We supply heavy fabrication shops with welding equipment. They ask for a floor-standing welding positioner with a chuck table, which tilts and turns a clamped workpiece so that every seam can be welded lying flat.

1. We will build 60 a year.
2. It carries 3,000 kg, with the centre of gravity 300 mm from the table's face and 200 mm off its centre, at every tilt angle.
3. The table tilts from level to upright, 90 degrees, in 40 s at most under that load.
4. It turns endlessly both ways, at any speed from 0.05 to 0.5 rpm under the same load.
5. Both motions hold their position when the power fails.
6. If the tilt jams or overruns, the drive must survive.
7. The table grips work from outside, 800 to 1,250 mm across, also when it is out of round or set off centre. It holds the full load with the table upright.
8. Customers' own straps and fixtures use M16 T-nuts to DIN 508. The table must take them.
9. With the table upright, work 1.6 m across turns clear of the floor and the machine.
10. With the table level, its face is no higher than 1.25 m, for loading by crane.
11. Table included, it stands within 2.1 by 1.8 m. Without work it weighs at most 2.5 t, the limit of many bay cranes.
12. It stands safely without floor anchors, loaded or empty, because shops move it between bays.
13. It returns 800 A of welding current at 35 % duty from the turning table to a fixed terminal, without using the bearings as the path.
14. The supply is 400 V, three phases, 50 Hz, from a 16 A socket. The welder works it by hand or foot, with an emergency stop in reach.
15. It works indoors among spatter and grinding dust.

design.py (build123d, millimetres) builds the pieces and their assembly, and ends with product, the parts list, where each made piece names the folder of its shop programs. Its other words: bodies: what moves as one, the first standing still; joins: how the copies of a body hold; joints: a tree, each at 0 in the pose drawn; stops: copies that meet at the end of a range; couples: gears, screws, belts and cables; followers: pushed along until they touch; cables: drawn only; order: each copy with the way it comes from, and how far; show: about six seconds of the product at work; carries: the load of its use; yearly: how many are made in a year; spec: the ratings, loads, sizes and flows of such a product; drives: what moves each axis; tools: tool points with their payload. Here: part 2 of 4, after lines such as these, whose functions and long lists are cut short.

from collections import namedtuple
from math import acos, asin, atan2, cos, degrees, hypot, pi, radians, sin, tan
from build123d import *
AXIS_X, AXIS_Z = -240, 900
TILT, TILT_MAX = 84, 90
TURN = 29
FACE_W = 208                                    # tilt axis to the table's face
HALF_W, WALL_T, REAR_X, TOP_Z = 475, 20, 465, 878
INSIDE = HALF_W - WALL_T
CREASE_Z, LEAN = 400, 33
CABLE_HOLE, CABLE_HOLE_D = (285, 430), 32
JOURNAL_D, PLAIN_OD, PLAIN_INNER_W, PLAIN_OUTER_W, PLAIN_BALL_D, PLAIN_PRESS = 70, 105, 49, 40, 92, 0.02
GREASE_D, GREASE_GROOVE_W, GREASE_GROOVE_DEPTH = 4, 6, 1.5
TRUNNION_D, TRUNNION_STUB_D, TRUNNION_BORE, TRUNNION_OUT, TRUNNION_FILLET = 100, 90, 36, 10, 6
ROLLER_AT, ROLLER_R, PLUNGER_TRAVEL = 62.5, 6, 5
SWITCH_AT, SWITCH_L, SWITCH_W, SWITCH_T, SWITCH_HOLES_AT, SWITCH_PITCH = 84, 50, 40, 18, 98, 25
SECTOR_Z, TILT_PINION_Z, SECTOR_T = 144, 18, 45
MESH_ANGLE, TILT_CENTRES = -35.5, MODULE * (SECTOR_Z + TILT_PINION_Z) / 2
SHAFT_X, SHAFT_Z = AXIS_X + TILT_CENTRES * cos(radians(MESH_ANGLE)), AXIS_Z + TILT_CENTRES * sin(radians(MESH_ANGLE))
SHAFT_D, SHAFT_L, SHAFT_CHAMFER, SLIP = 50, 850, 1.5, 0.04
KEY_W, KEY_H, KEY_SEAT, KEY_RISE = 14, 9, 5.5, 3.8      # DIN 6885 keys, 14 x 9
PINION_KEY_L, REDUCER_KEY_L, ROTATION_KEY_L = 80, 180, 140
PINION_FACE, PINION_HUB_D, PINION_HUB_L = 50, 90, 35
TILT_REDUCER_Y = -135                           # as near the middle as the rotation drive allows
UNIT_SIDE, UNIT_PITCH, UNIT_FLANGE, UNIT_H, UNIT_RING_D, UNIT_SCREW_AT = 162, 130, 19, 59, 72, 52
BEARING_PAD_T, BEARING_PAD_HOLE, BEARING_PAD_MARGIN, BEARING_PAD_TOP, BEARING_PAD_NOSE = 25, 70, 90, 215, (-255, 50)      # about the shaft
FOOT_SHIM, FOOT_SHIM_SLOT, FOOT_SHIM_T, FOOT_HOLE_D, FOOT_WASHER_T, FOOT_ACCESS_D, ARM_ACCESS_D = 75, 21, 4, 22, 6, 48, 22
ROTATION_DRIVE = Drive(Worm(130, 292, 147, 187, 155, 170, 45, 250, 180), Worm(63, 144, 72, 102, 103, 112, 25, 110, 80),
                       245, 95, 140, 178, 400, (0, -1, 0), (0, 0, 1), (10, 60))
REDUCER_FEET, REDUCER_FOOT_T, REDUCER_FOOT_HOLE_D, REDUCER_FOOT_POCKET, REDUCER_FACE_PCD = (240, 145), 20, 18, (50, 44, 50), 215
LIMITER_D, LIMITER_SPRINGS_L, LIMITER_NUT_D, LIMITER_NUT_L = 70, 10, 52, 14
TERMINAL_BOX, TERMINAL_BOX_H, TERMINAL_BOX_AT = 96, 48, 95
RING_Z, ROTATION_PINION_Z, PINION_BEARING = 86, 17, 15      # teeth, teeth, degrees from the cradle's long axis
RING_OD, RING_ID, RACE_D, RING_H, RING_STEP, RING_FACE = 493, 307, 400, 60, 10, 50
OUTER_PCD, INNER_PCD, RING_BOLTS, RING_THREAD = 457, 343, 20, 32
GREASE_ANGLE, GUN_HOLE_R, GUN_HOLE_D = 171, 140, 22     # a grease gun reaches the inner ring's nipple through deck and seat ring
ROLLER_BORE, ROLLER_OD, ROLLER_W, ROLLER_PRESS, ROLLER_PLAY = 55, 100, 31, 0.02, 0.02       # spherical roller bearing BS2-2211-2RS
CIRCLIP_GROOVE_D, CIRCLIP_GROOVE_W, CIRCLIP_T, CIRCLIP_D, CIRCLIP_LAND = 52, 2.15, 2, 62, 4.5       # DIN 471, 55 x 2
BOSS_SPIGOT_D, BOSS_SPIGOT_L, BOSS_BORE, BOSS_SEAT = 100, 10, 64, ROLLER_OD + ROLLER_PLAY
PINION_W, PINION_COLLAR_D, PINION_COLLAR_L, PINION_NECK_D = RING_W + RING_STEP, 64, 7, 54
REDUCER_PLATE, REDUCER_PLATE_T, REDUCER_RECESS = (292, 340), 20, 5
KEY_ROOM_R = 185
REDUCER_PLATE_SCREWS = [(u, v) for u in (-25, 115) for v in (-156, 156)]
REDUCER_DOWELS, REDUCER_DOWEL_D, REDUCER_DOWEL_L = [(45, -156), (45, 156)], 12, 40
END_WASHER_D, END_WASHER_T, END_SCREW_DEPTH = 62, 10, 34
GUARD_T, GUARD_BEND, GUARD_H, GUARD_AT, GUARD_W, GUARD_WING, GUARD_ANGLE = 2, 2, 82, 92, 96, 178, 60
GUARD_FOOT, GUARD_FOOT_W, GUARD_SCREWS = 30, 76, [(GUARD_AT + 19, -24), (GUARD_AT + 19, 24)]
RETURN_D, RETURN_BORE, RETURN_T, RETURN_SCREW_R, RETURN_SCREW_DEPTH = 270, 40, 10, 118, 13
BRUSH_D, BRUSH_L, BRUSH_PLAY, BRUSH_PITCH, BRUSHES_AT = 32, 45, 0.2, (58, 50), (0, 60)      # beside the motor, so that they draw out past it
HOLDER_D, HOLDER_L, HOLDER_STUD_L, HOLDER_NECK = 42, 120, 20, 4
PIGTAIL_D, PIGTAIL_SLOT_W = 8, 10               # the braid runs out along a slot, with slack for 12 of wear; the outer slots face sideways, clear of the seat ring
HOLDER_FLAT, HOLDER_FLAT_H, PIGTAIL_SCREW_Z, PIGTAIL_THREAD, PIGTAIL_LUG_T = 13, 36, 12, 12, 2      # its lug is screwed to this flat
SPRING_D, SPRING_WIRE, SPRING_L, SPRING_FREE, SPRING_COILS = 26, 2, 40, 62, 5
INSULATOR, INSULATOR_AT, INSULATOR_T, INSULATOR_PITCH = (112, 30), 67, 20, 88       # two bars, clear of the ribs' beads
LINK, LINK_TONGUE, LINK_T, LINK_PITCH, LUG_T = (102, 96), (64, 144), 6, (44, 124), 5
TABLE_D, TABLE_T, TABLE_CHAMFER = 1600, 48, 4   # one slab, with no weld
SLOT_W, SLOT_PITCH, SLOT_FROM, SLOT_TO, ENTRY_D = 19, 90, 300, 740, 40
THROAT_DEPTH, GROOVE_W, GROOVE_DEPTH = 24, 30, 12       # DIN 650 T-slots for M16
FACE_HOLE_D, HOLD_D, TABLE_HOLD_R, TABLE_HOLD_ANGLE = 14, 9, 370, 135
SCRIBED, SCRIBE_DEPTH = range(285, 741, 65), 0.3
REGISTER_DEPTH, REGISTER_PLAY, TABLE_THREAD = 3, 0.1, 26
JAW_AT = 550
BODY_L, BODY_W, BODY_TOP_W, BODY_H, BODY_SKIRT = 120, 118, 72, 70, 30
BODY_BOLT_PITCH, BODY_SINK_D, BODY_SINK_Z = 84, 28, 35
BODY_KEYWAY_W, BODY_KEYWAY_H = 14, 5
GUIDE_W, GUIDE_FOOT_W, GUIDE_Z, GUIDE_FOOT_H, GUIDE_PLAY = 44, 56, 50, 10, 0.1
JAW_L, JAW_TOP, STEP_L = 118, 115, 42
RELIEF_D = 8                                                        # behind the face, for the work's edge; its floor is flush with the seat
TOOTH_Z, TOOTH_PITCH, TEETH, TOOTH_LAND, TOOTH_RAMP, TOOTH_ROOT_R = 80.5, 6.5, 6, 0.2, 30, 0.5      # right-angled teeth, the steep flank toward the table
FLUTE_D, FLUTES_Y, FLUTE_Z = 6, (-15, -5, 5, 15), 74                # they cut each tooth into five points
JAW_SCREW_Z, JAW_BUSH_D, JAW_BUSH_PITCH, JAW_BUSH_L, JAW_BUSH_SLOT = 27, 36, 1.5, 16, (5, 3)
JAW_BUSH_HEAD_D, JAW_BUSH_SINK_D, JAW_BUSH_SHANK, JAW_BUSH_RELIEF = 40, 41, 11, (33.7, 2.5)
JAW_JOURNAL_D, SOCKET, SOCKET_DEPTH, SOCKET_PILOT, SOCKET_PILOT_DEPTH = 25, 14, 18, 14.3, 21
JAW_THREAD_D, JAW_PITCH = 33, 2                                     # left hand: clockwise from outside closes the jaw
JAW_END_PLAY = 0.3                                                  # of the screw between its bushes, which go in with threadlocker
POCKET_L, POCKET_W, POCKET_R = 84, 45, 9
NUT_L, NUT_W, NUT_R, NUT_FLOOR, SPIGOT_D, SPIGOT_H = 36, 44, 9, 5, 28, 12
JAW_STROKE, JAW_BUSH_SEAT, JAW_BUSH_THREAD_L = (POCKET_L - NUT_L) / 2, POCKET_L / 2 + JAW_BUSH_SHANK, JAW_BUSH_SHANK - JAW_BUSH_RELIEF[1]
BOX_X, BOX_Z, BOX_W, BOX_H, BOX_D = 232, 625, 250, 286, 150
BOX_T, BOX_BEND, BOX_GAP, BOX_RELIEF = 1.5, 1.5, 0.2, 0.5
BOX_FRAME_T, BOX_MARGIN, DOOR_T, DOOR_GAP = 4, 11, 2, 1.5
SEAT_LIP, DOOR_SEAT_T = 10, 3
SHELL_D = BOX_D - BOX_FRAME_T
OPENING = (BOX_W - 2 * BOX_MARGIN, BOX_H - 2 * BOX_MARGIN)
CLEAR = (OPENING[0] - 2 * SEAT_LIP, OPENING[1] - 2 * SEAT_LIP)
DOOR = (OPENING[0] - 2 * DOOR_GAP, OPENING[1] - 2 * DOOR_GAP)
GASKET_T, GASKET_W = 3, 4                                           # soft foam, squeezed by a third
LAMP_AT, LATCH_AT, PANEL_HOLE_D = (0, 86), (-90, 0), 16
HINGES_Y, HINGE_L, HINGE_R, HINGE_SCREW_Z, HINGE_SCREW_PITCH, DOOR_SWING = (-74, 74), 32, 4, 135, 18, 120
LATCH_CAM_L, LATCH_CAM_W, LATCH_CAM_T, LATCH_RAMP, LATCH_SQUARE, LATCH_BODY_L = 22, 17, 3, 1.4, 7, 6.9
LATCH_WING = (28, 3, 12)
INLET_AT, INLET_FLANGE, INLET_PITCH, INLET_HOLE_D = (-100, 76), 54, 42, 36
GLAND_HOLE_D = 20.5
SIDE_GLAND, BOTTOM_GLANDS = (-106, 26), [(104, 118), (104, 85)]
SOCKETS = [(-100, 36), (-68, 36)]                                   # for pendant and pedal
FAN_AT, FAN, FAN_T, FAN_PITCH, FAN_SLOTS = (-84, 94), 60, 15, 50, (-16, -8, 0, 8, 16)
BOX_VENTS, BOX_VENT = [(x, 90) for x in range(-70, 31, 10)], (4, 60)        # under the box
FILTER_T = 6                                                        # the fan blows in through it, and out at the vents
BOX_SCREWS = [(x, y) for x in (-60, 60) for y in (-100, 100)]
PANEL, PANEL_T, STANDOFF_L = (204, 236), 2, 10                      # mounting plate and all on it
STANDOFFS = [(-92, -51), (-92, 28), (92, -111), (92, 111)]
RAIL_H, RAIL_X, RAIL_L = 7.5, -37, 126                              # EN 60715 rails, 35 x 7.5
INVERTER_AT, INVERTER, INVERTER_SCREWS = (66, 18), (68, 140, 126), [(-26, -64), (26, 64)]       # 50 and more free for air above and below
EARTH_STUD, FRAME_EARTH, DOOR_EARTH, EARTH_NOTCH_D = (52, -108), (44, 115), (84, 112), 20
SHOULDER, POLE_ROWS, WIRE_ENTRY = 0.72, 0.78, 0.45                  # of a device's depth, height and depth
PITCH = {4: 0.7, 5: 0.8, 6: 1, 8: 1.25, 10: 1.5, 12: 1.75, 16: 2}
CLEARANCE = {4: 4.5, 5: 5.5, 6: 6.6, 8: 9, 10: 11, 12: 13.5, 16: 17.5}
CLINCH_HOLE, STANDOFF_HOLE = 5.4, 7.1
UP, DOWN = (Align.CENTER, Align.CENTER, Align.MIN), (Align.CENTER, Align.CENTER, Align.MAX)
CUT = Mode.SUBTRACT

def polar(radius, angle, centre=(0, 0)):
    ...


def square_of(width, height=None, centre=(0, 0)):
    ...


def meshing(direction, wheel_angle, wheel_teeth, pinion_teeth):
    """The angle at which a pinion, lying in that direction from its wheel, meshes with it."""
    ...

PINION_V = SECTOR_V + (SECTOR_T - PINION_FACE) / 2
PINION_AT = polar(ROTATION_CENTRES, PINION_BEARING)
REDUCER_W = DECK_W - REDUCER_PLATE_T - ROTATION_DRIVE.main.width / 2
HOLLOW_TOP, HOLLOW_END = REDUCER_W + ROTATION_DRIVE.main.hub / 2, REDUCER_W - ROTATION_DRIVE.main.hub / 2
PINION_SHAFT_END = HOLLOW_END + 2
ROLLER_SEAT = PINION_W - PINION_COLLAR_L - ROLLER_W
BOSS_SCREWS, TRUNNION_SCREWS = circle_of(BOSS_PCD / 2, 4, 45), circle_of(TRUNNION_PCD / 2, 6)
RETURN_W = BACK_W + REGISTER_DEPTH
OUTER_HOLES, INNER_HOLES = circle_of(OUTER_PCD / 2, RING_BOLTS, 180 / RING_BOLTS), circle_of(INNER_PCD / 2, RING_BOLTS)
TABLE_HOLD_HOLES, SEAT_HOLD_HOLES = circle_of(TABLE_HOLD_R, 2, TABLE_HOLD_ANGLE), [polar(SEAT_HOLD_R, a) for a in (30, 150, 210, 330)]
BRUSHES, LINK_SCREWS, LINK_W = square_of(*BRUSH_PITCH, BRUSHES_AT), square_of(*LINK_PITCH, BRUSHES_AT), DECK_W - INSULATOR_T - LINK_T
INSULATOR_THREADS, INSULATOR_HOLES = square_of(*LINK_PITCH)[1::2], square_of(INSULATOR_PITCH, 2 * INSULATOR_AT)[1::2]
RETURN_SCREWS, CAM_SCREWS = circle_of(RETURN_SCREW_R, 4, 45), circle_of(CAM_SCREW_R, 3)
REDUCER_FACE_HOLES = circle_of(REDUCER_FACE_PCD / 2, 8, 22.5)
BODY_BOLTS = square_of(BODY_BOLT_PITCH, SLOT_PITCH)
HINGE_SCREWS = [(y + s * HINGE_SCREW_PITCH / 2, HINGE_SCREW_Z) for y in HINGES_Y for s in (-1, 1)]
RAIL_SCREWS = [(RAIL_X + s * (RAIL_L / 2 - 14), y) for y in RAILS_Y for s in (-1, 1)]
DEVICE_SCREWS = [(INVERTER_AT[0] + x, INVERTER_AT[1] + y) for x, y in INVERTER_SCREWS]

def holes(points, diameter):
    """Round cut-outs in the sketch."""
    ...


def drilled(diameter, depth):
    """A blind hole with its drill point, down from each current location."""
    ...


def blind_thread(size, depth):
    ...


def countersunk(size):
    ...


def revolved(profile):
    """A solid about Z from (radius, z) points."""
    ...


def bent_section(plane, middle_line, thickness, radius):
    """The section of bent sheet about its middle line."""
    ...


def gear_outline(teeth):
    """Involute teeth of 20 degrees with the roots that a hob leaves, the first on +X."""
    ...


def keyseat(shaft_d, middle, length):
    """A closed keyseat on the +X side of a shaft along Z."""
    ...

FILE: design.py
def make_pinion_shaft():
    stem, journal, collar = (ROTATION_DRIVE.main.bore - SLIP) / 2, (ROLLER_BORE + ROLLER_PRESS) / 2, PINION_COLLAR_D / 2
    neck, groove, land = PINION_NECK_D / 2, CIRCLIP_GROOVE_D / 2, ROLLER_SEAT - CIRCLIP_GROOVE_W
    with BuildPart() as shaft:
        add(revolved([(0, PINION_SHAFT_END), (stem - 1, PINION_SHAFT_END), (stem, PINION_SHAFT_END + 1), (stem, HOLLOW_TOP), (neck - 0.5, HOLLOW_TOP),
                      (neck, HOLLOW_TOP + 0.5), (neck, land - CIRCLIP_LAND - 2), (journal, land - CIRCLIP_LAND), (journal, land), (groove, land), (groove, ROLLER_SEAT),
                      (journal, ROLLER_SEAT), (journal, PINION_W - PINION_COLLAR_L), (collar, PINION_W - PINION_COLLAR_L), (collar, PINION_W), (0, PINION_W)]))
        extrude(Pos(0, 0, PINION_W) * gear_outline(ROTATION_PINION_Z), amount=PINION_FACE, dir=(0, 0, 1))
        extrude(keyseat(ROTATION_DRIVE.main.bore, REDUCER_W, ROTATION_KEY_L), amount=KEY_H, mode=CUT)
        with Locations(Plane((0, 0, PINION_SHAFT_END), z_dir=(0, 0, -1))):
            blind_thread(16, END_SCREW_DEPTH)
    return shaft.part


def make_end_washer():
    with BuildPart() as washer:
        with BuildSketch():
            Circle(END_WASHER_D / 2)
            holes([(0, 0)], CLEARANCE[16])
        extrude(amount=END_WASHER_T)
    return washer.part


def reducer_plate_outline():
    with BuildSketch() as outline:
        RectangleRounded(*REDUCER_PLATE, 10)
        holes([(-PINION_AT[0], -PINION_AT[1])], 2 * KEY_ROOM_R)
    return outline.sketch


def make_reducer_plate():
    with BuildPart() as plate:
        with BuildSketch():
            add(reducer_plate_outline())
            holes([(0, 0)], BOSS_SPIGOT_D)
            holes(BOSS_SCREWS, 12)
            holes(REDUCER_PLATE_SCREWS, CLEARANCE[12])
            holes(REDUCER_DOWELS, REDUCER_DOWEL_D)
        extrude(amount=REDUCER_PLATE_T)
        Cylinder((ROTATION_DRIVE.main.spigot + REGISTER_PLAY) / 2, REDUCER_RECESS, align=UP, mode=CUT)
        with Locations(*[(x, y, REDUCER_PLATE_T) for x, y in REDUCER_FACE_HOLES]):
            countersunk(12)
    return plate.part


def make_pinion_guard():
    middle, lift = GUARD_AT + GUARD_T / 2, GUARD_T + GUARD_BEND
    wing = polar(GUARD_WING, 90 + GUARD_ANGLE, (middle, GUARD_W / 2))
    with BuildPart() as guard:
        line = [(wing[0], -wing[1]), (middle, -GUARD_W / 2), (middle, GUARD_W / 2), wing]
        extrude(bent_section(Plane.XY.offset(lift), line, GUARD_T, GUARD_BEND), amount=GUARD_H - lift, dir=(0, 0, 1))
        line = [(middle, lift + 5), (middle, GUARD_T / 2), (GUARD_AT + GUARD_FOOT, GUARD_T / 2)]
        extrude(bent_section(Plane.XZ, line, GUARD_T, GUARD_BEND), amount=GUARD_FOOT_W / 2, both=True)
        with Locations(*GUARD_SCREWS):
            Cylinder(CLEARANCE[6] / 2, GUARD_T, align=UP, mode=CUT)
    return guard.part


# ---------------------------------------------------------------- welding return
def make_return_ring():
    with BuildPart() as ring:
        with BuildSketch():
            Circle(RETURN_D / 2)
            holes([(0, 0)], RETURN_BORE)
        extrude(amount=RETURN_T)
        with Locations(*[(x, y, RETURN_T) for x, y in RETURN_SCREWS]):
            countersunk(8)
    return ring.part


HOLDER_FLOOR = RETURN_W - RETURN_T - BRUSH_L - SPRING_L - LINK_W - LINK_T


def make_brush_holder():
    """Slot and flat face +Y."""
    r, bore = HOLDER_D / 2, (BRUSH_D + BRUSH_PLAY) / 2
    with BuildPart() as holder:
        add(revolved([(0, -HOLDER_STUD_L), (4.8, -HOLDER_STUD_L), (6, 1.2 - HOLDER_STUD_L), (6, 0), (r, 0), (r, HOLDER_L - 0.5), (r - 0.5, HOLDER_L),
                      (bore + 1, HOLDER_L), (bore, HOLDER_L - 1), (bore, HOLDER_FLOOR), (0, HOLDER_FLOOR)]))
        with Locations((0, HOLDER_FLAT, 0)):
            Box(HOLDER_D, r, HOLDER_FLAT_H, align=(Align.CENTER, Align.MIN, Align.MIN), mode=CUT)
            Box(PIGTAIL_SLOT_W, r, HOLDER_L, align=(Align.CENTER, Align.MIN, Align.MIN), mode=CUT)
        with Locations(Plane((0, HOLDER_FLAT, PIGTAIL_SCREW_Z), z_dir=(0, 1, 0))):
            blind_thread(8, PIGTAIL_THREAD)
    return holder.part


def make_brush_spring():
    with BuildPart() as spring:
        Cylinder(SPRING_D / 2, SPRING_L, align=UP)
        Cylinder(SPRING_D / 2 - SPRING_WIRE, SPRING_L, align=UP, mode=CUT)
    return spring.part


def make_insulator():
    """About the middle of the four brushes."""
    with BuildPart() as bar:
        with BuildSketch():
            with Locations((0, INSULATOR_AT)):
                RectangleRounded(*INSULATOR, 4)
            holes(INSULATOR_THREADS, 6)
            holes(INSULATOR_HOLES, CLEARANCE[8])
        extrude(amount=INSULATOR_T)
    return bar.part


def make_link_plate():
    with BuildPart() as plate:
        with BuildSketch():
            with Locations(BRUSHES_AT):
                RectangleRounded(*LINK, 8)
                RectangleRounded(*LINK_TONGUE, 8)
            holes([*BRUSHES, BRUSHES_AT], CLEARANCE[12])
            holes(LINK_SCREWS, CLEARANCE[6])
        extrude(amount=LINK_T)
    return plate.part


# ---------------------------------------------------------------- table
def slot_pair(width):
    """Two slots along +X, each with its round entry at the outer end."""
    with BuildSketch() as pair:
        for y in (-SLOT_PITCH / 2, SLOT_PITCH / 2):
            with Locations(((SLOT_FROM + SLOT_TO) / 2, y)):
                SlotCenterToCenter(SLOT_TO - SLOT_FROM, width)
            with Locations((SLOT_TO, y)):
                Circle(ENTRY_D / 2)
    return pair.sketch


def make_face_plate():
    """Its back is at z = 0."""
    rim, register, throats, grooves = TABLE_D / 2, (RING_OD + REGISTER_PLAY) / 2, slot_pair(SLOT_W), slot_pair(GROOVE_W)
    rings = [(r + k * SCRIBE_DEPTH, TABLE_T - SCRIBE_DEPTH * (k == 0)) for r in SCRIBED[::-1] for k in (1, 0, -1)]      # to centre the work by
    with BuildPart() as plate:
        add(revolved([(0, REGISTER_DEPTH), (register, REGISTER_DEPTH), (register, 1), (register + 1, 0), (rim, 0), (rim, TABLE_T - TABLE_CHAMFER),
                      (rim - TABLE_CHAMFER, TABLE_T), *rings, (0, TABLE_T)]))
        for pair, top, depth in ((throats, TABLE_T, THROAT_DEPTH), (grooves, TABLE_T - THROAT_DEPTH, GROOVE_DEPTH)):
            with BuildSketch(Plane.XY.offset(top)):
                with PolarLocations(0, 4):
                    add(pair)
            extrude(amount=-depth, mode=CUT)
        with Locations(*OUTER_HOLES):           # drilled through, and tapped from behind for the slewing ring
            Cylinder(FACE_HOLE_D / 2, TABLE_T, align=UP, mode=CUT)
            Cylinder(8, REGISTER_DEPTH + TABLE_THREAD, align=UP, mode=CUT)
        with Locations(*TABLE_HOLD_HOLES):      # held by these while its register is cut
            Cylinder(HOLD_D / 2, TABLE_T, align=UP, mode=CUT)
        with Locations(*[Plane((x, y, REGISTER_DEPTH), z_dir=(0, 0, -1)) for x, y in RETURN_SCREWS]):
            blind_thread(8, RETURN_SCREW_DEPTH)
    return plate.part


# ---------------------------------------------------------------- jaws
BODY_FLANK = [(BODY_W / 2, 0), (BODY_W / 2, BODY_SKIRT), (BODY_TOP_W / 2, BODY_H)]


def make_jaw_body():
    with BuildPart() as body:
        with BuildSketch(Plane.YZ):
            Polygon(*BODY_FLANK, *[(-y, z) for y, z in BODY_FLANK[::-1]], align=None)
            with Locations((0, GUIDE_Z)):
                Rectangle(GUIDE_W, BODY_H, align=(Align.CENTER, Align.MIN), mode=CUT)
                Rectangle(GUIDE_FOOT_W, GUIDE_FOOT_H, align=(Align.CENTER, Align.MIN), mode=CUT)
            holes([(0, JAW_SCREW_Z)], JAW_BUSH_D)
        extrude(amount=BODY_L / 2, both=True)
        with BuildSketch():                     # room for the nut
            RectangleRounded(POCKET_L, POCKET_W, POCKET_R)
        extrude(amount=GUIDE_Z, mode=CUT)
        with Locations(*[Plane((s * JAW_BUSH_SEAT, 0, JAW_SCREW_Z), z_dir=(s, 0, 0)) for s in (-1, 1)]):
            Cylinder(JAW_BUSH_SINK_D / 2, JAW_BUSH_L, align=UP, mode=CUT)
        Box(BODY_KEYWAY_W, BODY_W, BODY_KEYWAY_H, align=UP, mode=CUT)
        with Locations(*[(x, y, BODY_SINK_Z) for x, y in BODY_BOLTS]):
            Cylinder(BODY_SINK_D / 2, BODY_H, align=UP, mode=CUT)
            Cylinder(CLEARANCE[16] / 2, BODY_SINK_Z, align=DOWN, mode=CUT)
    return body.part


JAW_FLOOR, JAW_FOOT_TOP, STEP_X = GUIDE_Z + GUIDE_PLAY / 2, GUIDE_Z + GUIDE_FOOT_H - GUIDE_PLAY / 2, JAW_L / 2 - STEP_L
RELIEF_AT = (STEP_X, BODY_H + RELIEF_D / 2)
FLANK_L = (TOOTH_PITCH - TOOTH_LAND) * sin(radians(TOOTH_RAMP))
TOOTH_ROOTS = [polar(FLANK_L, -TOOTH_RAMP, (STEP_X, TOOTH_Z + k * TOOTH_PITCH)) for k in range(TEETH + 1)]


def make_jaw():
    with BuildPart() as jaw:
        with BuildSketch(Plane.XZ):
            Polygon((-JAW_L / 2, JAW_FLOOR), (JAW_L / 2, JAW_FLOOR), (JAW_L / 2, JAW_TOP), (STEP_X, JAW_TOP), (STEP_X, BODY_H), (-JAW_L / 2, BODY_H), align=None)
            with Locations(polar(RELIEF_D / 2, 135, RELIEF_AT)):
                SlotCenterToCenter(RELIEF_D, RELIEF_D, rotation=135, mode=CUT)
            with Locations(*TOOTH_ROOTS):
                RectangleRounded(TOOTH_PITCH, TOOTH_PITCH, TOOTH_ROOT_R, rotation=-90 - TOOTH_RAMP, align=(Align.MIN, Align.MAX), mode=CUT)
        extrude(amount=(GUIDE_W - GUIDE_PLAY) / 2, both=True)
        with Locations(*[(STEP_X, y, FLUTE_Z) for y in FLUTES_Y]):
            Cylinder(FLUTE_D / 2, JAW_TOP, align=UP, mode=CUT)
        with Locations((0, 0, JAW_FLOOR)):
            Box(JAW_L, GUIDE_FOOT_W - 4 * GUIDE_PLAY, JAW_FOOT_TOP - JAW_FLOOR, align=UP)
            Cylinder(SPIGOT_D / 2, SPIGOT_H + 1, align=UP, mode=CUT)
    return jaw.part


NUT_TOP = GUIDE_Z - 0.5


def make_jaw_nut():
    with BuildPart() as nut:
        with BuildSketch(Plane.XY.offset(NUT_FLOOR)):
            RectangleRounded(NUT_L, NUT_W, NUT_R)
        extrude(amount=NUT_TOP - NUT_FLOOR)
        with Locations((0, 0, NUT_TOP)):
            Cylinder((SPIGOT_D - GUIDE_PLAY) / 2, SPIGOT_H, align=UP)
        chamfer(nut.edges().sort_by(Axis.Z)[-1], 1)
        with Locations((0, 0, JAW_SCREW_Z)):
            Cylinder(JAW_THREAD_D / 2, NUT_L, rotation=(0, 90, 0), mode=CUT)
    return nut.part


JAW_SCREW_END, JAW_SCREW_SHOULDER = POCKET_L / 2 + JAW_BUSH_L, (POCKET_L - JAW_END_PLAY) / 2


def jaw_screw_half():
    journal, crest = (JAW_JOURNAL_D - 0.06) / 2, JAW_THREAD_D / 2
    return [(journal - 0.5, JAW_SCREW_END), (journal, JAW_SCREW_END - 0.5), (journal, JAW_SCREW_SHOULDER), (crest - 1.3, JAW_SCREW_SHOULDER), (crest, JAW_SCREW_SHOULDER - 1.3)]


def make_jaw_screw():
    half = [(0, JAW_SCREW_END), *jaw_screw_half()]
    with BuildPart() as screw:
        add(revolved(half + [(r, -z) for r, z in half[::-1]]))
        with Locations(*[Plane((0, 0, s * JAW_SCREW_END), x_dir=(1, 0, 0), z_dir=(0, 0, s)) for s in (-1, 1)]):
            drilled(SOCKET_PILOT, SOCKET_PILOT_DEPTH)
            Box(SOCKET, SOCKET, SOCKET_DEPTH, align=DOWN, mode=CUT)
    return screw.part


def make_jaw_bush():
    r, bore, neck, head = JAW_BUSH_D / 2, JAW_JOURNAL_D / 2, JAW_BUSH_RELIEF[0] / 2, JAW_BUSH_HEAD_D / 2
    with BuildPart() as bush:
        add(revolved([(bore + 0.5, 0), (r - 1, 0), (r, 1), (r, JAW_BUSH_THREAD_L), (neck, JAW_BUSH_THREAD_L), (neck, JAW_BUSH_SHANK),
                      (head, JAW_BUSH_SHANK), (head, JAW_BUSH_L), (bore, JAW_BUSH_L), (bore, 0.5)]))
        with Locations((0, 0, JAW_BUSH_L)):     # for a slotted spanner
            Box(JAW_BUSH_SINK_D, *JAW_BUSH_SLOT, align=DOWN, mode=CUT)
    return bush.part


# ---------------------------------------------------------------- control box
def shell_openings(side):
    """What is cut out of the "forward", "rear" or "bottom" side, as (along the side, out from the wall)."""
    with BuildSketch() as cuts:
        if side == "forward":
            rounds = [([INLET_AT], INLET_HOLE_D), (square_of(INLET_PITCH, centre=INLET_AT), CLEARANCE[4]), ([SIDE_GLAND], GLAND_HOLE_D)]
        elif side == "rear":
            rounds = [(SOCKETS, GLAND_HOLE_D), (square_of(FAN_PITCH, centre=FAN_AT), CLEARANCE[4]), (HINGE_SCREWS, CLINCH_HOLE)]
            with Locations(*[(FAN_AT[0] + a, FAN_AT[1]) for a in FAN_SLOTS]):
                SlotOverall(FAN_PITCH - 6, BOX_VENT[0], rotation=90)
        else:
            rounds = [(BOTTOM_GLANDS, GLAND_HOLE_D)]
            with Locations(*BOX_VENTS):
                SlotOverall(BOX_VENT[1], BOX_VENT[0], rotation=90)
        for points, diameter in rounds:
            with Locations(*points):
                Circle(diameter / 2)
    return cuts.sketch


SHELL_CORNER = BOX_T + BOX_BEND + BOX_RELIEF


def make_box_shell():
    x, y, z = (BOX_W - BOX_T) / 2, (BOX_H - BOX_T) / 2, BOX_T / 2
    cuts = [Plane.YZ.offset(-x) * shell_openings("forward"), Plane.YZ.offset(x) * shell_openings("rear"), Plane.XZ.offset(y) * shell_openings("bottom")]
    with BuildPart() as shell:
        for plane, half, width in ((Plane.XZ, x, BOX_H), (Plane.YZ, y, BOX_W)):
            line = [(-half, SHELL_D), (-half, z), (half, z), (half, SHELL_D)]
            extrude(bent_section(plane, line, BOX_T, BOX_BEND), amount=width / 2 - SHELL_CORNER, both=True)
        with Locations((-x, 0, SHELL_D), (x, 0, SHELL_D)):      # the sides close over top and bottom
            Box(BOX_T, BOX_H, SHELL_D - SHELL_CORNER - 1, align=DOWN)
        with Locations((0, -y, SHELL_D), (0, y, SHELL_D)):
            Box(BOX_W - 2 * (BOX_T + BOX_GAP), BOX_T, SHELL_D - SHELL_CORNER - 1, align=DOWN)
        for cut in cuts:
            extrude(cut, amount=BOX_T, both=True, mode=CUT)
        for points, diameter in ((BOX_SCREWS, CLEARANCE[8]), (STANDOFFS, STANDOFF_HOLE), ([FRAME_EARTH], CLEARANCE[6])):
            with Locations(*points):
                Cylinder(diameter / 2, BOX_T, align=UP, mode=CUT)
    return shell.part


def flat_frame(outside, inside, thickness):
    with BuildPart() as frame:
        with BuildSketch():
            RectangleRounded(*outside, 1)
            RectangleRounded(*inside, 2, mode=CUT)
        extrude(amount=thickness)
    return frame.part


def make_box_frame():
    return flat_frame((BOX_W, BOX_H), OPENING, BOX_FRAME_T)


def make_door_seat():
    return flat_frame((BOX_W - 2 * (BOX_T + BOX_GAP), BOX_H - 2 * (BOX_T + BOX_GAP)), CLEAR, DOOR_SEAT_T)


def make_door_gasket():
    return flat_frame((CLEAR[0] + 2 * GASKET_W + 1, CLEAR[1] + 2 * GASKET_W + 1), (CLEAR[0] + 1, CLEAR[1] + 1), GASKET_T)


def make_door():
    with BuildPart() as door:
        with BuildSketch():
            RectangleRounded(*DOOR, 2)
            holes([LAMP_AT, LATCH_AT], PANEL_HOLE_D + 0.3)
        extrude(amount=DOOR_T)
    return door.part


def make_mounting_plate():
    with BuildPart() as plate:
        with BuildSketch():
            RectangleRounded(*PANEL, 3)
            holes(STANDOFFS, CLEARANCE[5])
            holes(RAIL_SCREWS + DEVICE_SCREWS, CLINCH_HOLE)
            holes([FRAME_EARTH], EARTH_NOTCH_D)
            holes([EARTH_STUD], 6)
        extrude(amount=PANEL_T)
    return plate.part


# ---------------------------------------------------------------- standard parts
def make_cap_screw(size, length):
    head, key = {4: (7, 3), 5: (8.5, 4), 6: (10, 5), 8: (13, 6), 12: (18, 10), 16: (24, 14)}[size]
    with BuildPart() as screw:
        add(revolved([(0, -length), (size / 2 - 0.6, -length), (size / 2, 0.6 - length), (size / 2, 0), (head / 2, 0), (head / 2, 0.9 * size), (head / 2 - 0.09 * size, size), (0, size)]))
        with BuildSketch(Plane.XY.offset(size)):
            RegularPolygon(key / 2, 6, major_radius=False)
        extrude(amount=-0.55 * size, mode=CUT)
    return screw.part


def make_button_screw(size, length):
    head, height, key = {4: (7.6, 2.2, 2.5), 5: (9.5, 2.75, 3), 6: (10.5, 3.3, 4), 8: (14, 4.4, 5)}[size]
    with BuildPart() as screw:
        add(revolved([(0, -length), (size / 2 - 0.5, -length), (size / 2, 0.5 - length), (size / 2, 0), (head / 2, 0), (head / 2, 0.15 * height),
                      (0.45 * head, 0.4 * height), (0.24 * head, height), (0, height)]))
        with BuildSketch(Plane.XY.offset(height)):
            RegularPolygon(key / 2, 6, major_radius=False)
        extrude(amount=-0.6 * height, mode=CUT)
    return screw.part


def make_countersunk_screw(size, length):
    head = 1.12 * size
    with BuildPart() as screw:
        add(revolved([(0, -length), (size / 2 - 0.6, -length), (size / 2, 0.6 - length), (size / 2, size / 2 - head), (head, 0), (0, 0)]))
        with BuildSketch():
            RegularPolygon({8: 5, 12: 8}[size] / 2, 6, major_radius=False)
        extrude(amount=-0.4 * size, mode=CUT)
    return screw.part


def make_set_screw(size, length):
    with BuildPart() as screw:
        add(revolved([(0, -length), (size / 2 - 0.6, -length), (size / 2, 0.6 - length), (size / 2, 0), (0, 0)]))
        with BuildSketch():
            RegularPolygon(size / 4, 6, major_radius=False)
        extrude(amount=-0.4 * size, mode=CUT)
    return screw.part


def make_nut(size, across, height):
    with BuildPart() as nut:
        with BuildSketch():
            RegularPolygon(across / 2, 6, major_radius=False)
            holes([(0, 0)], size)
        extrude(amount=height)
    return nut.part


def make_washer(bore, outside, thickness):
    return revolved([(bore / 2, 0), (outside / 2, 0), (outside / 2, thickness), (bore / 2, thickness)])


def make_earth_stud(length):
    return revolved([(0, 0), (3, 0), (3, length - 0.6), (2.4, length), (0, length)])


def make_dowel(diameter, length):
    with BuildPart() as pin:
        Cylinder(diameter / 2, length, align=UP)
        chamfer(pin.edges().filter_by(GeomType.CIRCLE), diameter / 10)
    return pin.part


def make_key(length):
    with BuildPart() as key:
        with BuildSketch(Plane.YZ):
            SlotOverall(length, KEY_W, rotation=90)
        extrude(amount=KEY_H)
    return key.part


def make_t_nut():
    with BuildPart() as nut:
        with BuildSketch() as base:
            Rectangle(28, 28)
            chamfer(base.vertices(), 1)
        extrude(amount=-10)
        Box(28, 17.7, 10, align=UP)
        Cylinder(8, 20, mode=CUT)
    return nut.part

def make_foot_shim():
    """Its slot is open toward +X."""
    with BuildPart() as shim:
        with BuildSketch():
            RectangleRounded(FOOT_SHIM, FOOT_SHIM, 4)
            with Locations((FOOT_SHIM / 2, 0)):
                SlotCenterToCenter(FOOT_SHIM, FOOT_SHIM_SLOT, mode=CUT)
        extrude(amount=-FOOT_SHIM_T)
    return shim.part


def make_clinch_nut():
    return revolved([(2, -0.9), (CLINCH_HOLE / 2, -0.9), (CLINCH_HOLE / 2, 0), (3.95, 0), (3.95, 2), (2, 2)])


def make_standoff():
    return revolved([(2.5, 0), (STANDOFF_HOLE / 2, 0), (STANDOFF_HOLE / 2, STANDOFF_L), (2.5, STANDOFF_L)])


def make_grease_nipple():
    with BuildPart() as nipple:
        add(revolved([(0, -6), (4, -6), (4, 0), (2.4, 0), (2.4, 7), (3.2, 8.5), (3.2, 10), (2, 12), (0, 12)]))
        with BuildSketch():
            RegularPolygon(4.5, 6, major_radius=False)
        extrude(amount=4)
    return nipple.part


def make_angled_nipple():
    """Its head points along +X."""
    head_at = RING_ID / 2 - GUN_HOLE_R
    with BuildPart() as nipple:
        Cylinder(4, 6, align=DOWN)
        Box(9, 9, head_at + 4, align=UP)
        with Locations(Plane((0, 0, head_at), z_dir=(1, 0, 0))):
            add(revolved([(0, 0), (2.4, 0), (2.4, 8), (3.2, 9.5), (3.2, 11), (2, 13), (0, 13)]))
    return nipple.part


def make_circlip():
    with BuildPart() as clip:
        with BuildSketch():
            Circle(CIRCLIP_D / 2)
            holes([(0, 0)], CIRCLIP_GROOVE_D)
            Rectangle(CIRCLIP_D, 6, align=(Align.MIN, Align.CENTER), mode=CUT)
        extrude(amount=-CIRCLIP_T)
    return clip.part


def make_grommet():
    r = CABLE_HOLE_D / 2
    return revolved([(r - 3, -2), (r + 2, -2), (r + 2, 0), (r, 0), (r, WALL_T), (r + 2, WALL_T), (r + 2, WALL_T + 2), (r - 3, WALL_T + 2)])


def make_cable_bush():
    r = TRUNNION_BORE / 2
    return revolved([(r - 4, -20), (r - 1, -20), (r, -18), (r, 0), (r + 3, 0), (r + 3, 2), (r - 2, 2), (r - 4, 0)])


CLIP_R = 4


def make_cable_clip():
    """A saddle for a cable along Y."""
    with BuildPart() as clip:
        with BuildSketch(Plane.XZ):
            Rectangle(34, 1.5, align=(Align.CENTER, Align.MIN))
            Rectangle(2 * CLIP_R + 3, CLIP_R, align=(Align.CENTER, Align.MIN))
            with Locations((0, CLIP_R)):
                Circle(CLIP_R + 1.5)
                Circle(CLIP_R, mode=CUT)
                Rectangle(2 * CLIP_R, 2 * CLIP_R, align=(Align.CENTER, Align.MAX), mode=CUT)
        extrude(amount=6, both=True)
    return clip.part


# ---------------------------------------------------------------- bought bearings
def make_bearing_unit_housing():
    with BuildPart() as housing:
        with BuildSketch():
            RectangleRounded(UNIT_SIDE, UNIT_SIDE, 16)
            holes(square_of(UNIT_PITCH), 19)
        extrude(amount=UNIT_FLANGE)
        add(revolved([(0, 0), (68, 0), (68, UNIT_FLANGE), (62, 44), (0, 44)]))
        Cylinder(UNIT_RING_D / 2 + 0.05, UNIT_H, align=UP, mode=CUT)
        with Locations((0, 0, 26)):
            Cylinder(46.05, 14.1, mode=CUT)
    return housing.part


def make_bearing_unit_ring():
    with BuildPart() as ring:
        add(revolved([(SHAFT_D / 2, 5), (UNIT_RING_D / 2, 5), (UNIT_RING_D / 2, 19), (46, 19), (46, 33), (UNIT_RING_D / 2, 33), (UNIT_RING_D / 2, UNIT_H), (SHAFT_D / 2, UNIT_H)]))
        with Locations((0, 0, UNIT_SCREW_AT)):
            Cylinder(5, UNIT_RING_D, rotation=(0, 90, 0), align=UP, mode=CUT)
    return ring.part


def make_plain_bearing_outer():
    """A groove round it leads the grease to the hole on +Y."""
    r, side = PLAIN_OD / 2, PLAIN_OUTER_W / 2
    groove = [(r, -GREASE_GROOVE_W / 2), (r - GREASE_GROOVE_DEPTH, -GREASE_GROOVE_W / 2), (r - GREASE_GROOVE_DEPTH, GREASE_GROOVE_W / 2), (r, GREASE_GROOVE_W / 2)]
    with BuildPart() as ring:
        add(revolved([(0, -side), (r - 1, -side), (r, 1 - side), *groove, (r, side - 1), (r - 1, side), (0, side)]))
        Sphere(PLAIN_BALL_D / 2 + 0.05, mode=CUT)
        Cylinder(GREASE_D / 2, r, rotation=(-90, 0, 0), align=UP, mode=CUT)
    return ring.part


def make_plain_bearing_inner():
    bore, side = JOURNAL_D / 2, PLAIN_INNER_W / 2
    with BuildPart() as ring:
        add(revolved([(bore + 1, -side), (PLAIN_BALL_D, -side), (PLAIN_BALL_D, side), (bore + 1, side), (bore, side - 1), (bore, 1 - side)]))
        Sphere(PLAIN_BALL_D / 2, mode=Mode.INTERSECT)
    return ring.part


def make_roller_bearing_outer():
    return revolved([(43.05, 0), (ROLLER_OD / 2 - 1, 0), (ROLLER_OD / 2, 1), (ROLLER_OD / 2, ROLLER_W - 1), (ROLLER_OD / 2 - 1, ROLLER_W), (43.05, ROLLER_W), (45.05, ROLLER_W / 2)])


def make_roller_bearing_inner():
    return revolved([(ROLLER_BORE / 2 + 1, 0), (43, 0), (45, ROLLER_W / 2), (43, ROLLER_W), (ROLLER_BORE / 2 + 1, ROLLER_W), (ROLLER_BORE / 2, ROLLER_W - 1), (ROLLER_BORE / 2, 1)])


def raceway(r, middle):
    return [(r, middle - 12), (r + 12, middle), (r, middle + 12)]


GREASE_PORT = Plane((*polar(RING_ID / 2, GREASE_ANGLE), (RING_H + RING_STEP) / 2), x_dir=(0, 0, -1), z_dir=(*polar(-1, GREASE_ANGLE), 0))
GREASE_PORT_L, GREASE_WAY_L = 8, (RACE_D - RING_ID) / 2 + 12


def make_slewing_inner_ring():
    r = RACE_D / 2 - 0.05
    with BuildPart() as ring:
        add(revolved([(RING_ID / 2, 0), (r, 0), *raceway(r, (RING_H + RING_STEP) / 2), (r, RING_H), (RING_ID / 2, RING_H)]))
        with Locations(*INNER_HOLES):
            Cylinder(8, RING_THREAD, align=UP, mode=CUT)
        with Locations(GREASE_PORT):
            Cylinder(4, GREASE_PORT_L, align=DOWN, mode=CUT)
            Cylinder(GREASE_D / 2, GREASE_WAY_L, align=DOWN, mode=CUT)
    return ring.part


def make_slewing_outer_ring():
    r = RACE_D / 2
    with BuildPart() as ring:
        extrude(gear_outline(RING_Z), amount=RING_FACE, dir=(0, 0, 1))
        Cylinder(RING_OD / 2, RING_H, align=UP)
        add(revolved([(0, 0), (r, 0), *raceway(r, (RING_H - RING_STEP) / 2), (r, RING_H), (0, RING_H)]), mode=CUT)
        with Locations(*OUTER_HOLES):
            Cylinder(9, RING_H, align=UP, mode=CUT)
    return ring.part


# ---------------------------------------------------------------- bought gear motors: output along Z, main worm along X
def first_stage(drive):
    """Where the first stage lies: its output on the main worm, its own worm along its X."""
    x, y = Vector(drive.input_way), Vector(drive.away)
    return Location(Plane((drive.offset, -drive.main.centres, 0), x_dir=x, z_dir=x.cross(y)))


def worm_line(size):
    return Location((0, -size.centres, 0), (0, 90, 0))


def motor_face(drive):
    return first_stage(drive) * worm_line(drive.first) * Pos(0, 0, drive.flange_at)


def worm_case(size):
    lug = 0.3 * size.centres
    with BuildPart() as case:
        with BuildSketch():
            with Locations((0, (size.top - size.bottom) / 2)):
                RectangleRounded(size.length - 6, size.top + size.bottom - 12, 0.5 * size.centres)
        extrude(amount=0.33 * size.width, both=True)
        with Locations(*[(0, (size.top - size.bottom) / 2, k * 0.11 * size.width) for k in range(-2, 3)]):      # cooling fins
            Box(size.length - 1.2 * size.centres, size.top + size.bottom, 0.04 * size.width)
        Cylinder(size.face / 2, size.width)
        Cylinder(size.spigot / 2, size.width + 8)
        with Locations(worm_line(size)):
            Cylinder(0.4 * size.centres, size.length)
        with Locations(*[(s * 0.8 * size.centres, -size.bottom, 0) for s in (-1, 1)]):       # feet
            Box(lug, lug, size.width, align=(Align.CENTER, Align.MIN, Align.CENTER))
    return case.part


def wheel_profile(size, play=0.0):
    r, hub, face = 0.8 * size.centres + 3 * play, size.bore / 2 + 14 + play, 0.18 * size.centres + play
    return [(0, -size.hub / 2), (hub, -size.hub / 2), (hub, -face), (r, -face), (r, face), (hub, face), (hub, size.hub / 2), (0, size.hub / 2)]


def worm_profile(size, reach, play=0.0):
    r, journal, half = 0.2 * size.centres - 0.5 + 15 * play, 0.13 * size.centres + play, 0.55 * size.centres + play
    tail = size.length / 2 - 12 + play
    return [(0, -tail), (journal, -tail), (journal, -half), (r, -half), (r, half), (journal, half), (journal, reach + play), (0, reach + play)]


def middle_shaft(drive, play=0.0):
    """The main worm with the first stage's wheel on its end, along Z."""
    wheel = [(r, max(min(z, drive.first.width / 2 - 6 + play), 6 - play - drive.first.width / 2)) for r, z in wheel_profile(drive.first, play)]
    with BuildPart() as shaft:
        add(revolved(worm_profile(drive.main, drive.offset, play)))
        with Locations((0, 0, drive.offset)):
            add(revolved(wheel))
    return shaft.part


def rotor_profile(drive, play=0.0):
    """Shaft, cage rotor, and the brake disc or bearing collar behind it."""
    shaft, core, end = 0.13 * drive.first.centres + play, 0.25 * drive.motor_d + 8 * play, drive.motor_l
    rear = [(shaft, 0.68 * end - play), (core, 0.68 * end - play), (core, 0.72 * end + play), (shaft, 0.72 * end + play)]
    return [(0, -1), (shaft, -1), (shaft, 0.16 * end - play), (core, 0.16 * end - play), (core, 0.52 * end + play), (shaft, 0.52 * end + play),
            *rear, (shaft, 0.8 * end + play), (0, 0.8 * end + play)]


def make_reducer_case(drive, threads=(), feet=(), limiter=False):
    main, first, play = drive.main, drive.first, 0.05
    parts = [worm_case(main), first_stage(drive) * worm_case(first)]
    rooms = [revolved(wheel_profile(main, play)), worm_line(main) * middle_shaft(drive, play),
             first_stage(drive) * worm_line(first) * revolved(worm_profile(first, drive.flange_at, play))]
    with BuildPart() as case:
        add(parts)
        with Locations(worm_line(main) * Pos(0, 0, main.length / 2 - 5)):
            Cylinder(first.spigot / 2 + 5, drive.offset - main.length / 2, align=UP)
        with Locations(motor_face(drive)):
            Cylinder(drive.flange_d / 2, 10, align=DOWN)
            Cylinder(0.48 * first.centres, drive.flange_at - first.length / 2 + 8, align=DOWN)
        for room in rooms:
            add(room, mode=CUT)
        for thread in threads:
            start, end = Vector(thread["from"]), Vector(thread["to"])
            with Locations(Plane(start, z_dir=end - start)):
                Cylinder(thread["d"] / 2, (end - start).length, align=UP, mode=CUT)
        for x, z in feet:                       # a plain hole, and room for its nut
            with Locations(Plane((x, REDUCER_FOOT_T - main.bottom, z), x_dir=(1, 0, 0), z_dir=(0, 1, 0))):
                Cylinder(REDUCER_FOOT_HOLE_D / 2, REDUCER_FOOT_T, align=DOWN, mode=CUT)
                Box(*REDUCER_FOOT_POCKET, align=UP, mode=CUT)
        if limiter:
            with Locations(worm_line(main) * Pos(0, 0, drive.offset)):
                Cylinder(first.bore / 2 + play, first.width, align=UP, mode=CUT)
    return case.part


def make_torque_limiter(drive):
    stem, spring, nut, face = drive.first.bore / 2, LIMITER_D / 2, LIMITER_NUT_D / 2, drive.first.width / 2
    base, top = face + 5, face + 5 + LIMITER_SPRINGS_L
    with BuildPart() as limiter:
        add(revolved([(0, face - 6), (stem, face - 6), (stem, base), (spring, base), (spring, base + 3), (nut, top), (nut, top + LIMITER_NUT_L - 1),
                      (nut - 1, top + LIMITER_NUT_L), (0, top + LIMITER_NUT_L)]))
        with Locations((0, 0, top + 2)):        # for a hook spanner
            with PolarLocations(nut, 4):
                Box(6, 7, LIMITER_NUT_L, align=UP, mode=CUT)
    return limiter.part


def make_reducer_wheel(drive, keyways=(0,)):
    size = drive.main
    with BuildPart() as wheel:
        add(revolved(wheel_profile(size)))
        Cylinder(size.bore / 2, size.hub, mode=CUT)
        with Locations(*[Rot(0, 0, angle) for angle in keyways]):
            Box(size.bore / 2 + KEY_RISE, KEY_W, size.hub, align=(Align.MIN, Align.CENTER, Align.CENTER), mode=CUT)
    return wheel.part


def make_motor_rotor(drive):
    with BuildPart() as rotor:
        add(revolved(rotor_profile(drive)))
        with Locations((0, 0, -drive.flange_at)):
            add(revolved(worm_profile(drive.first, drive.flange_at)))
    return rotor.part


def make_motor_stator(drive):
    """IEC B14 motor, terminal box on +X, its gland toward the flange."""
    r, end = drive.motor_d / 2, drive.motor_l
    with BuildPart() as motor:
        add(revolved([(0, 0), (drive.flange_d / 2, 0), (drive.flange_d / 2, 12), (0.6 * r, 16), (r - 14, 30), (r - 14, 0.6 * end),
                      (r, 0.6 * end), (r, end - 22), (r - 22, end), (0, end)]))
        with BuildSketch(Plane.XY.offset(34)):
            with PolarLocations(r - 10, 28):
                Rectangle(16, 3)
        extrude(amount=0.6 * end - 34)
        with Locations((r - 24, 0, TERMINAL_BOX_AT)):
            Box(TERMINAL_BOX_H + 24, TERMINAL_BOX, TERMINAL_BOX, align=(Align.MIN, Align.CENTER, Align.CENTER))
        with Locations((r + TERMINAL_BOX_H / 2, 0, TERMINAL_BOX_AT - TERMINAL_BOX / 2)):
            Cylinder(12, 22, align=DOWN)
        with BuildSketch(Plane.XY.offset(end)):     # the fan's grille
            with GridLocations(18, 18, 6, 6):
                Rectangle(11, 11)
        extrude(amount=-8, mode=CUT)
        add(revolved(rotor_profile(drive, 0.05)), mode=CUT)
    return motor.part


def thread(size, start, end, male=False, pitch=None):
    return {"male": male, "d": size, "pitch": pitch or PITCH[size], "from": list(start), "to": list(end)}


ROTATION_CASE_THREADS = [thread(12, (x, y, ROTATION_DRIVE.main.width / 2), (x, y, ROTATION_DRIVE.main.width / 2 - 24)) for x, y in REDUCER_FACE_HOLES]


# ---------------------------------------------------------------- bought electrical parts
def make_brush():
    with BuildPart() as brush:
        Cylinder(BRUSH_D / 2, BRUSH_L, align=UP)
        chamfer(brush.edges().filter_by(GeomType.CIRCLE), 1)
    return brush.part


PIGTAIL_LUG_L, PIGTAIL_BARREL_D = 23, 11


def make_pigtail_lug():
    with BuildPart() as lug:
        with BuildSketch():
            with Locations((2, 0)):
                RectangleRounded(22, 17, 4)
            holes([(0, 0)], 8.4)
        extrude(amount=PIGTAIL_LUG_T)
        with Locations((PIGTAIL_LUG_L, 0, PIGTAIL_BARREL_D / 2)):
            Cylinder(PIGTAIL_BARREL_D / 2, PIGTAIL_LUG_L - 10, rotation=(0, 90, 0), align=DOWN)
    return lug.part


def make_cable_lug():
    with BuildPart() as lug:
        with BuildSketch():
            with Locations((12, 0)):
                RectangleRounded(58, 34, 8)
            holes([(0, 0)], 13)
        extrude(amount=LUG_T)
        with Locations((30, 0, 14)):
            Cylinder(13.5, 48, rotation=(0, 90, 0), align=UP)
    return lug.part


def make_earth_lug():
    with BuildPart() as lug:
        with BuildSketch():
            with Locations((0, 5)):
                SlotOverall(22, 12, rotation=90)
            holes([(0, 0)], 6.4)
        extrude(amount=1)
        with Locations((0, 11)):
            Cylinder(3.5, 10, align=UP)
    return lug.part


def make_terminal_post():
    with BuildPart() as post:
        add(revolved([(0, -16), (6, -16), (6, 0), (20, 0), (20, 8), (16, 12), (16, 28), (20, 32), (20, 40), (6, 40), (6, 16), (0, 16)]))
    return post.part


def make_limit_switch():
    """Along X from the tilt axis; the plunger's collar runs in a closed room."""
    with BuildPart() as switch:
        with BuildSketch():
            with Locations((SWITCH_AT + SWITCH_L / 2, 0)):
                RectangleRounded(SWITCH_L, SWITCH_W, 4)
            holes([(SWITCH_HOLES_AT, s * SWITCH_PITCH / 2) for s in (-1, 1)], 5.2)
        extrude(amount=SWITCH_T)
        with Locations(Plane((SWITCH_AT, 0, SWITCH_T / 2), z_dir=(1, 0, 0))):
            Cylinder(7, 8, align=DOWN)
            Box(7.1, 7.1, 24, mode=CUT)
        with Locations(Plane((SWITCH_AT + 12, 0, SWITCH_T / 2), z_dir=(1, 0, 0))):
            Box(10.1, 10.1, 3 + PLUNGER_TRAVEL, align=UP, mode=CUT)
    return switch.part


def make_switch_plunger():
    with BuildPart() as plunger:
        with Locations((ROLLER_AT, 0, SWITCH_T / 2)):
            Cylinder(ROLLER_R, 5)
        with Locations(Plane((SWITCH_AT + 12, 0, SWITCH_T / 2), z_dir=(1, 0, 0))):
            Box(7, 7, SWITCH_AT + 12 - ROLLER_AT, align=DOWN)
            Box(10, 10, 3, align=UP)
    return plunger.part


def make_gland():
    with BuildPart() as gland:
        add(revolved([(0, -9), (10, -9), (10, 18), (0, 18)]))
        with BuildSketch():
            RegularPolygon(12, 6, major_radius=False)
        extrude(amount=4)
        add(revolved([(0, 8), (12.5, 8), (12.5, 20), (9, 26), (0, 26)]))
        Cylinder(6.5, 60, mode=CUT)
    return gland.part


def make_control_plug():
    return revolved([(0, -12), (8, -12), (8, -9), (10, -9), (10, 0), (13, 0), (13, 3), (10, 3), (10, 8), (13, 8), (13, 20), (10, 22), (10, 36), (6, 44), (0, 44)])


def make_inlet():
    with BuildPart() as inlet:
        with BuildSketch():
            RectangleRounded(INLET_FLANGE, INLET_FLANGE, 6)
            holes(square_of(INLET_PITCH), CLEARANCE[4])
        extrude(amount=5)
        add(revolved([(0, -20), (17, -20), (17, 0), (23, 0), (23, 42), (0, 42)]))
    return inlet.part


def make_supply_plug():
    with BuildPart() as plug:
        add(revolved([(23, 12), (28, 12), (29, 14), (29, 34), (27, 44), (22, 56), (17, 62), (0, 62), (0, 42), (23, 42)]))
        with BuildSketch(Plane.XY.offset(15)):      # grip ribs
            with PolarLocations(29, 12):
                Rectangle(2, 4)
        extrude(amount=18)
    return plug.part


def make_plug_gland():
    return revolved([(0, 62), (15, 62), (15, 76), (9, 86), (0, 86)])


def make_lamp():
    r = PANEL_HOLE_D / 2
    return revolved([(0, -36), (r - 1, -36), (r - 1, -14), (r, -14), (r, 0), (10.5, 0), (10.5, 4), (9.5, 4), (9.5, 8), (6, 10.5), (0, 11)])


def make_latch_body():
    r = PANEL_HOLE_D / 2
    return revolved([(5.05, -LATCH_BODY_L), (r, -LATCH_BODY_L), (r, 0), (9.5, 0), (9.5, 2), (8, 3), (6.05, 3), (6.05, -2), (5.05, -2)])


def make_latch_barrel():
    with BuildPart() as barrel:
        add(revolved([(0, -LATCH_BODY_L - 0.1), (5, -LATCH_BODY_L - 0.1), (5, -1.95), (6, -1.95), (6, 3), (0, 3)]))
        with Locations((0, 0, 3)):
            Box(*LATCH_WING, align=UP)
        with Locations((0, 0, -LATCH_BODY_L - 0.1)):
            Box(LATCH_SQUARE, LATCH_SQUARE, LATCH_CAM_T - 0.2, align=DOWN)
        with Locations((0, 0, -LATCH_BODY_L - LATCH_CAM_T)):
            Cylinder(2.5, 9, align=UP, mode=CUT)
    return barrel.part


def make_latch_cam():
    with BuildPart() as cam:
        with BuildSketch():
            with Locations(((LATCH_CAM_W / 2 - LATCH_CAM_L) / 2, 0)):
                SlotOverall(LATCH_CAM_L + LATCH_CAM_W / 2, LATCH_CAM_W)
        extrude(amount=LATCH_CAM_T - LATCH_RAMP)
        extrude(cam.faces().sort_by(Axis.Z)[-1], amount=LATCH_RAMP, taper=65)       # the ramp draws the door onto its gasket
        Box(LATCH_SQUARE + 0.2, LATCH_SQUARE + 0.2, LATCH_CAM_T, align=UP, mode=CUT)
    return cam.part


HINGE_X = OPENING[0] / 2


def make_hinge_door_leaf():
    """About its pin, which lies along Y; the door's face is at -HINGE_R."""
    with BuildPart() as leaf:
        Cylinder(HINGE_R - 0.1, HINGE_L / 2 - 0.2, rotation=(90, 0, 0))
        with Locations((-1, 0, -HINGE_R)):
            Box(10, HINGE_L / 2 - 0.2, 2, align=(Align.MAX, Align.CENTER, Align.MIN))
        Cylinder(1.55, HINGE_L, rotation=(90, 0, 0), mode=CUT)
    return leaf.part


def make_hinge_box_leaf():
    side = BOX_W / 2 - HINGE_X
    with BuildPart() as leaf:
        with BuildSketch(Plane.XZ):
            Circle(HINGE_R)
            Polygon((0, -HINGE_R), (side, -HINGE_R), (side, -25), (side + 1.5, -25), (side + 1.5, 1.5 - HINGE_R), (0, 1.5 - HINGE_R), align=None)
        extrude(amount=HINGE_L / 2, both=True)
        Box(2 * HINGE_R + 0.4, HINGE_L / 2, 2 * HINGE_R + 2, mode=CUT)
        Cylinder(1.5, HINGE_L, rotation=(90, 0, 0))
        with Locations(*[(side, s * HINGE_SCREW_PITCH / 2, HINGE_SCREW_Z - BOX_D - HINGE_R) for s in (-1, 1)]):
            Cylinder(CLEARANCE[4] / 2, 4, rotation=(0, 90, 0), mode=CUT)
    return leaf.part


def make_din_rail(length):
    with BuildPart() as rail:
        with BuildSketch(Plane.YZ):
            hat = [(13.5, 0), (13.5, RAIL_H - 1), (17.5, RAIL_H - 1), (17.5, RAIL_H), (12.5, RAIL_H), (12.5, 1)]
            Polygon(*hat, *[(-y, z) for y, z in hat[::-1]], align=None)
        extrude(amount=length / 2, both=True)
        with Locations((14 - length / 2, 0), (length / 2 - 14, 0)):
            Cylinder(CLEARANCE[4] / 2, 4, mode=CUT)
    return rail.part


def make_rail_device(size):
    """Switchgear that clips over a 35 mm rail, whose top is at z = 0; wires enter its upper and lower faces, under the screws on its shoulders."""
    width, height, depth, poles = size[2:]
    shoulder = SHOULDER * depth
    with BuildPart() as device:
        with BuildSketch(Plane.YZ):
            half = [(17.5, 0), (17.5, -1), (15.5, -1), (15.5, -4), (height / 2, -4), (height / 2, shoulder), (0.27 * height, shoulder), (0.27 * height, depth)]
            Polygon(*half, *[(-y, z) for y, z in half[::-1]], align=None)
        extrude(amount=width / 2, both=True)
        with Locations((0, 0, shoulder)):
            with GridLocations(width / poles, POLE_ROWS * height, poles, 2):
                Cylinder(min(2.5, 0.3 * width / poles), 3, align=DOWN, mode=CUT)
        with Locations((0, 0, WIRE_ENTRY * depth)):
            with GridLocations(width / poles, height, poles, 2):
                Cylinder(min(2.5, 0.35 * width / poles), 8, rotation=(90, 0, 0), mode=CUT)
        with Locations((0, 0, depth)):
            Box(0.7 * width, 0.14 * height, 4, align=UP)
    return device.part


def make_inverter():
    width, height, depth = INVERTER
    with BuildPart() as inverter:
        with BuildSketch():
            Rectangle(width, height)
            holes(INVERTER_SCREWS, CLEARANCE[4])
        extrude(amount=3)
        Box(width, height - 24, depth - 4, align=UP)
        with Locations((0, 0, 6)):                  # heat sink
            with GridLocations(8, 0, 7, 1):
                Box(4, height, 36, align=UP, mode=CUT)
        with Locations((0, 28, depth - 4)):         # keypad
            Box(width - 14, 44, 4, align=UP)
    return inverter.part


def make_fan():
    with BuildPart() as fan:
        with BuildSketch():
            RectangleRounded(FAN, FAN, 4)
            holes([(0, 0)], FAN - 4)
            Circle(13)
            with PolarLocations(20, 7):
                Rectangle(18, 5, rotation=20)
            holes(square_of(FAN_PITCH), 4)
        extrude(amount=FAN_T)
    return fan.part


def make_fan_filter():
    """The grille that snaps over the mat."""
    with BuildPart() as grille:
        with BuildSketch():
            RectangleRounded(FAN, FAN, 4)
            with Locations(*[(a, 0) for a in FAN_SLOTS]):
                SlotOverall(FAN_PITCH - 6, BOX_VENT[0] + 1, rotation=90, mode=CUT)
            holes(square_of(FAN_PITCH), CLEARANCE[4])
        extrude(amount=FILTER_T)
    return grille.part


STOP_BUTTON_AT = (0, 80, 52)


def make_pendant():
    with BuildPart() as pendant:
        Box(76, 220, 52, align=UP)
        fillet(pendant.edges().filter_by(Axis.Z), 10)
        with Locations(STOP_BUTTON_AT):
            Cylinder(11, 16, align=DOWN, mode=CUT)
        with Locations((0, 38, 52)):                # speed display
            Box(48, 22, 2, align=DOWN, mode=CUT)
        with Locations((0, 4, 52)):                 # speed knob
            Cylinder(11, 16, align=UP)
        with Locations((0, -58, 52)):               # forward, reverse, up, down, stop, reset
            with GridLocations(34, 30, 2, 3):
                Cylinder(11, 6, align=UP)
        with Locations((0, -110, 26)):
            Cylinder(10, 22, rotation=(90, 0, 0), align=UP)
    return pendant.part


def make_stop_button():
    return revolved([(0, -12), (11, -12), (11, 0), (14, 0), (14, 10), (10, 10), (10, 18), (20, 18), (20, 26), (12, 31), (0, 32)])


def make_pedal():
    with BuildPart() as pedal:
        with BuildSketch(Plane.XZ) as side:
            Polygon((0, 0), (140, 0), (140, 24), (30, 44), (0, 44), align=None)
            fillet(side.vertices().sort_by(Axis.Y)[2:], 6)
        extrude(amount=45, both=True)
    return pedal.part


# ---------------------------------------------------------------- places
def facing(y, side=-1, angle=0, centre=(0, 0)):
    """Flat on a plane across Y, turned by angle as seen from the control box's side; its Z points to -Y or +Y, as side says."""
    return Location((centre[0], y, centre[1]), (90, 0, 0)) * Rot(0, 0, angle) * Rot(180 * (side > 0), 0, 0)


def pointing(origin, direction):
    return Location(Plane(origin, z_dir=direction))


def at(place, x=0, y=0, z=0):
    return [round(v, 4) for v in (place * Pos(x, y, z)).position]


def way(place, x=0, y=0, z=1):
    return [round(v, 7) for v in (place * Pos(x, y, z)).position - place.position]


SIDES, FLIP, AXIS, SHAFT = (-1, 1), Rot(180, 0, 0), (AXIS_X, AXIS_Z), (SHAFT_X, SHAFT_Z)
WORLD = Location()
PAD = Location((AXIS_X, 0, AXIS_Z), (0, -LEAN, 0))
CRADLE = Location((AXIS_X, 0, AXIS_Z), (0, -TILT, 0))
TABLE = CRADLE * Rot(0, 0, TURN)
QUARTERS = [TABLE * Rot(0, 0, 90 * k) for k in range(4)]
JAWS = [q * Pos(JAW_AT, 0, FACE_W) for q in QUARTERS]
SHAFT_ANGLE = meshing(MESH_ANGLE, TILT, SECTOR_Z, TILT_PINION_Z)
TILT_SHAFT = facing(0, -1, SHAFT_ANGLE, SHAFT)
TILT_PINIONS = [facing(s * PINION_V, s, SHAFT_ANGLE, SHAFT) for s in SIDES]
UNIT_Y = INSIDE - BEARING_PAD_T
UNITS = [facing(s * UNIT_Y, -s, 0, SHAFT) for s in SIDES]
UNIT_RINGS = [facing(s * UNIT_Y, -s, SHAFT_ANGLE + 90, SHAFT) for s in SIDES]
TILT_REDUCER = Location(Plane((SHAFT_X, TILT_REDUCER_Y, SHAFT_Z), x_dir=(0, 0, -1), z_dir=(0, 1, 0)))
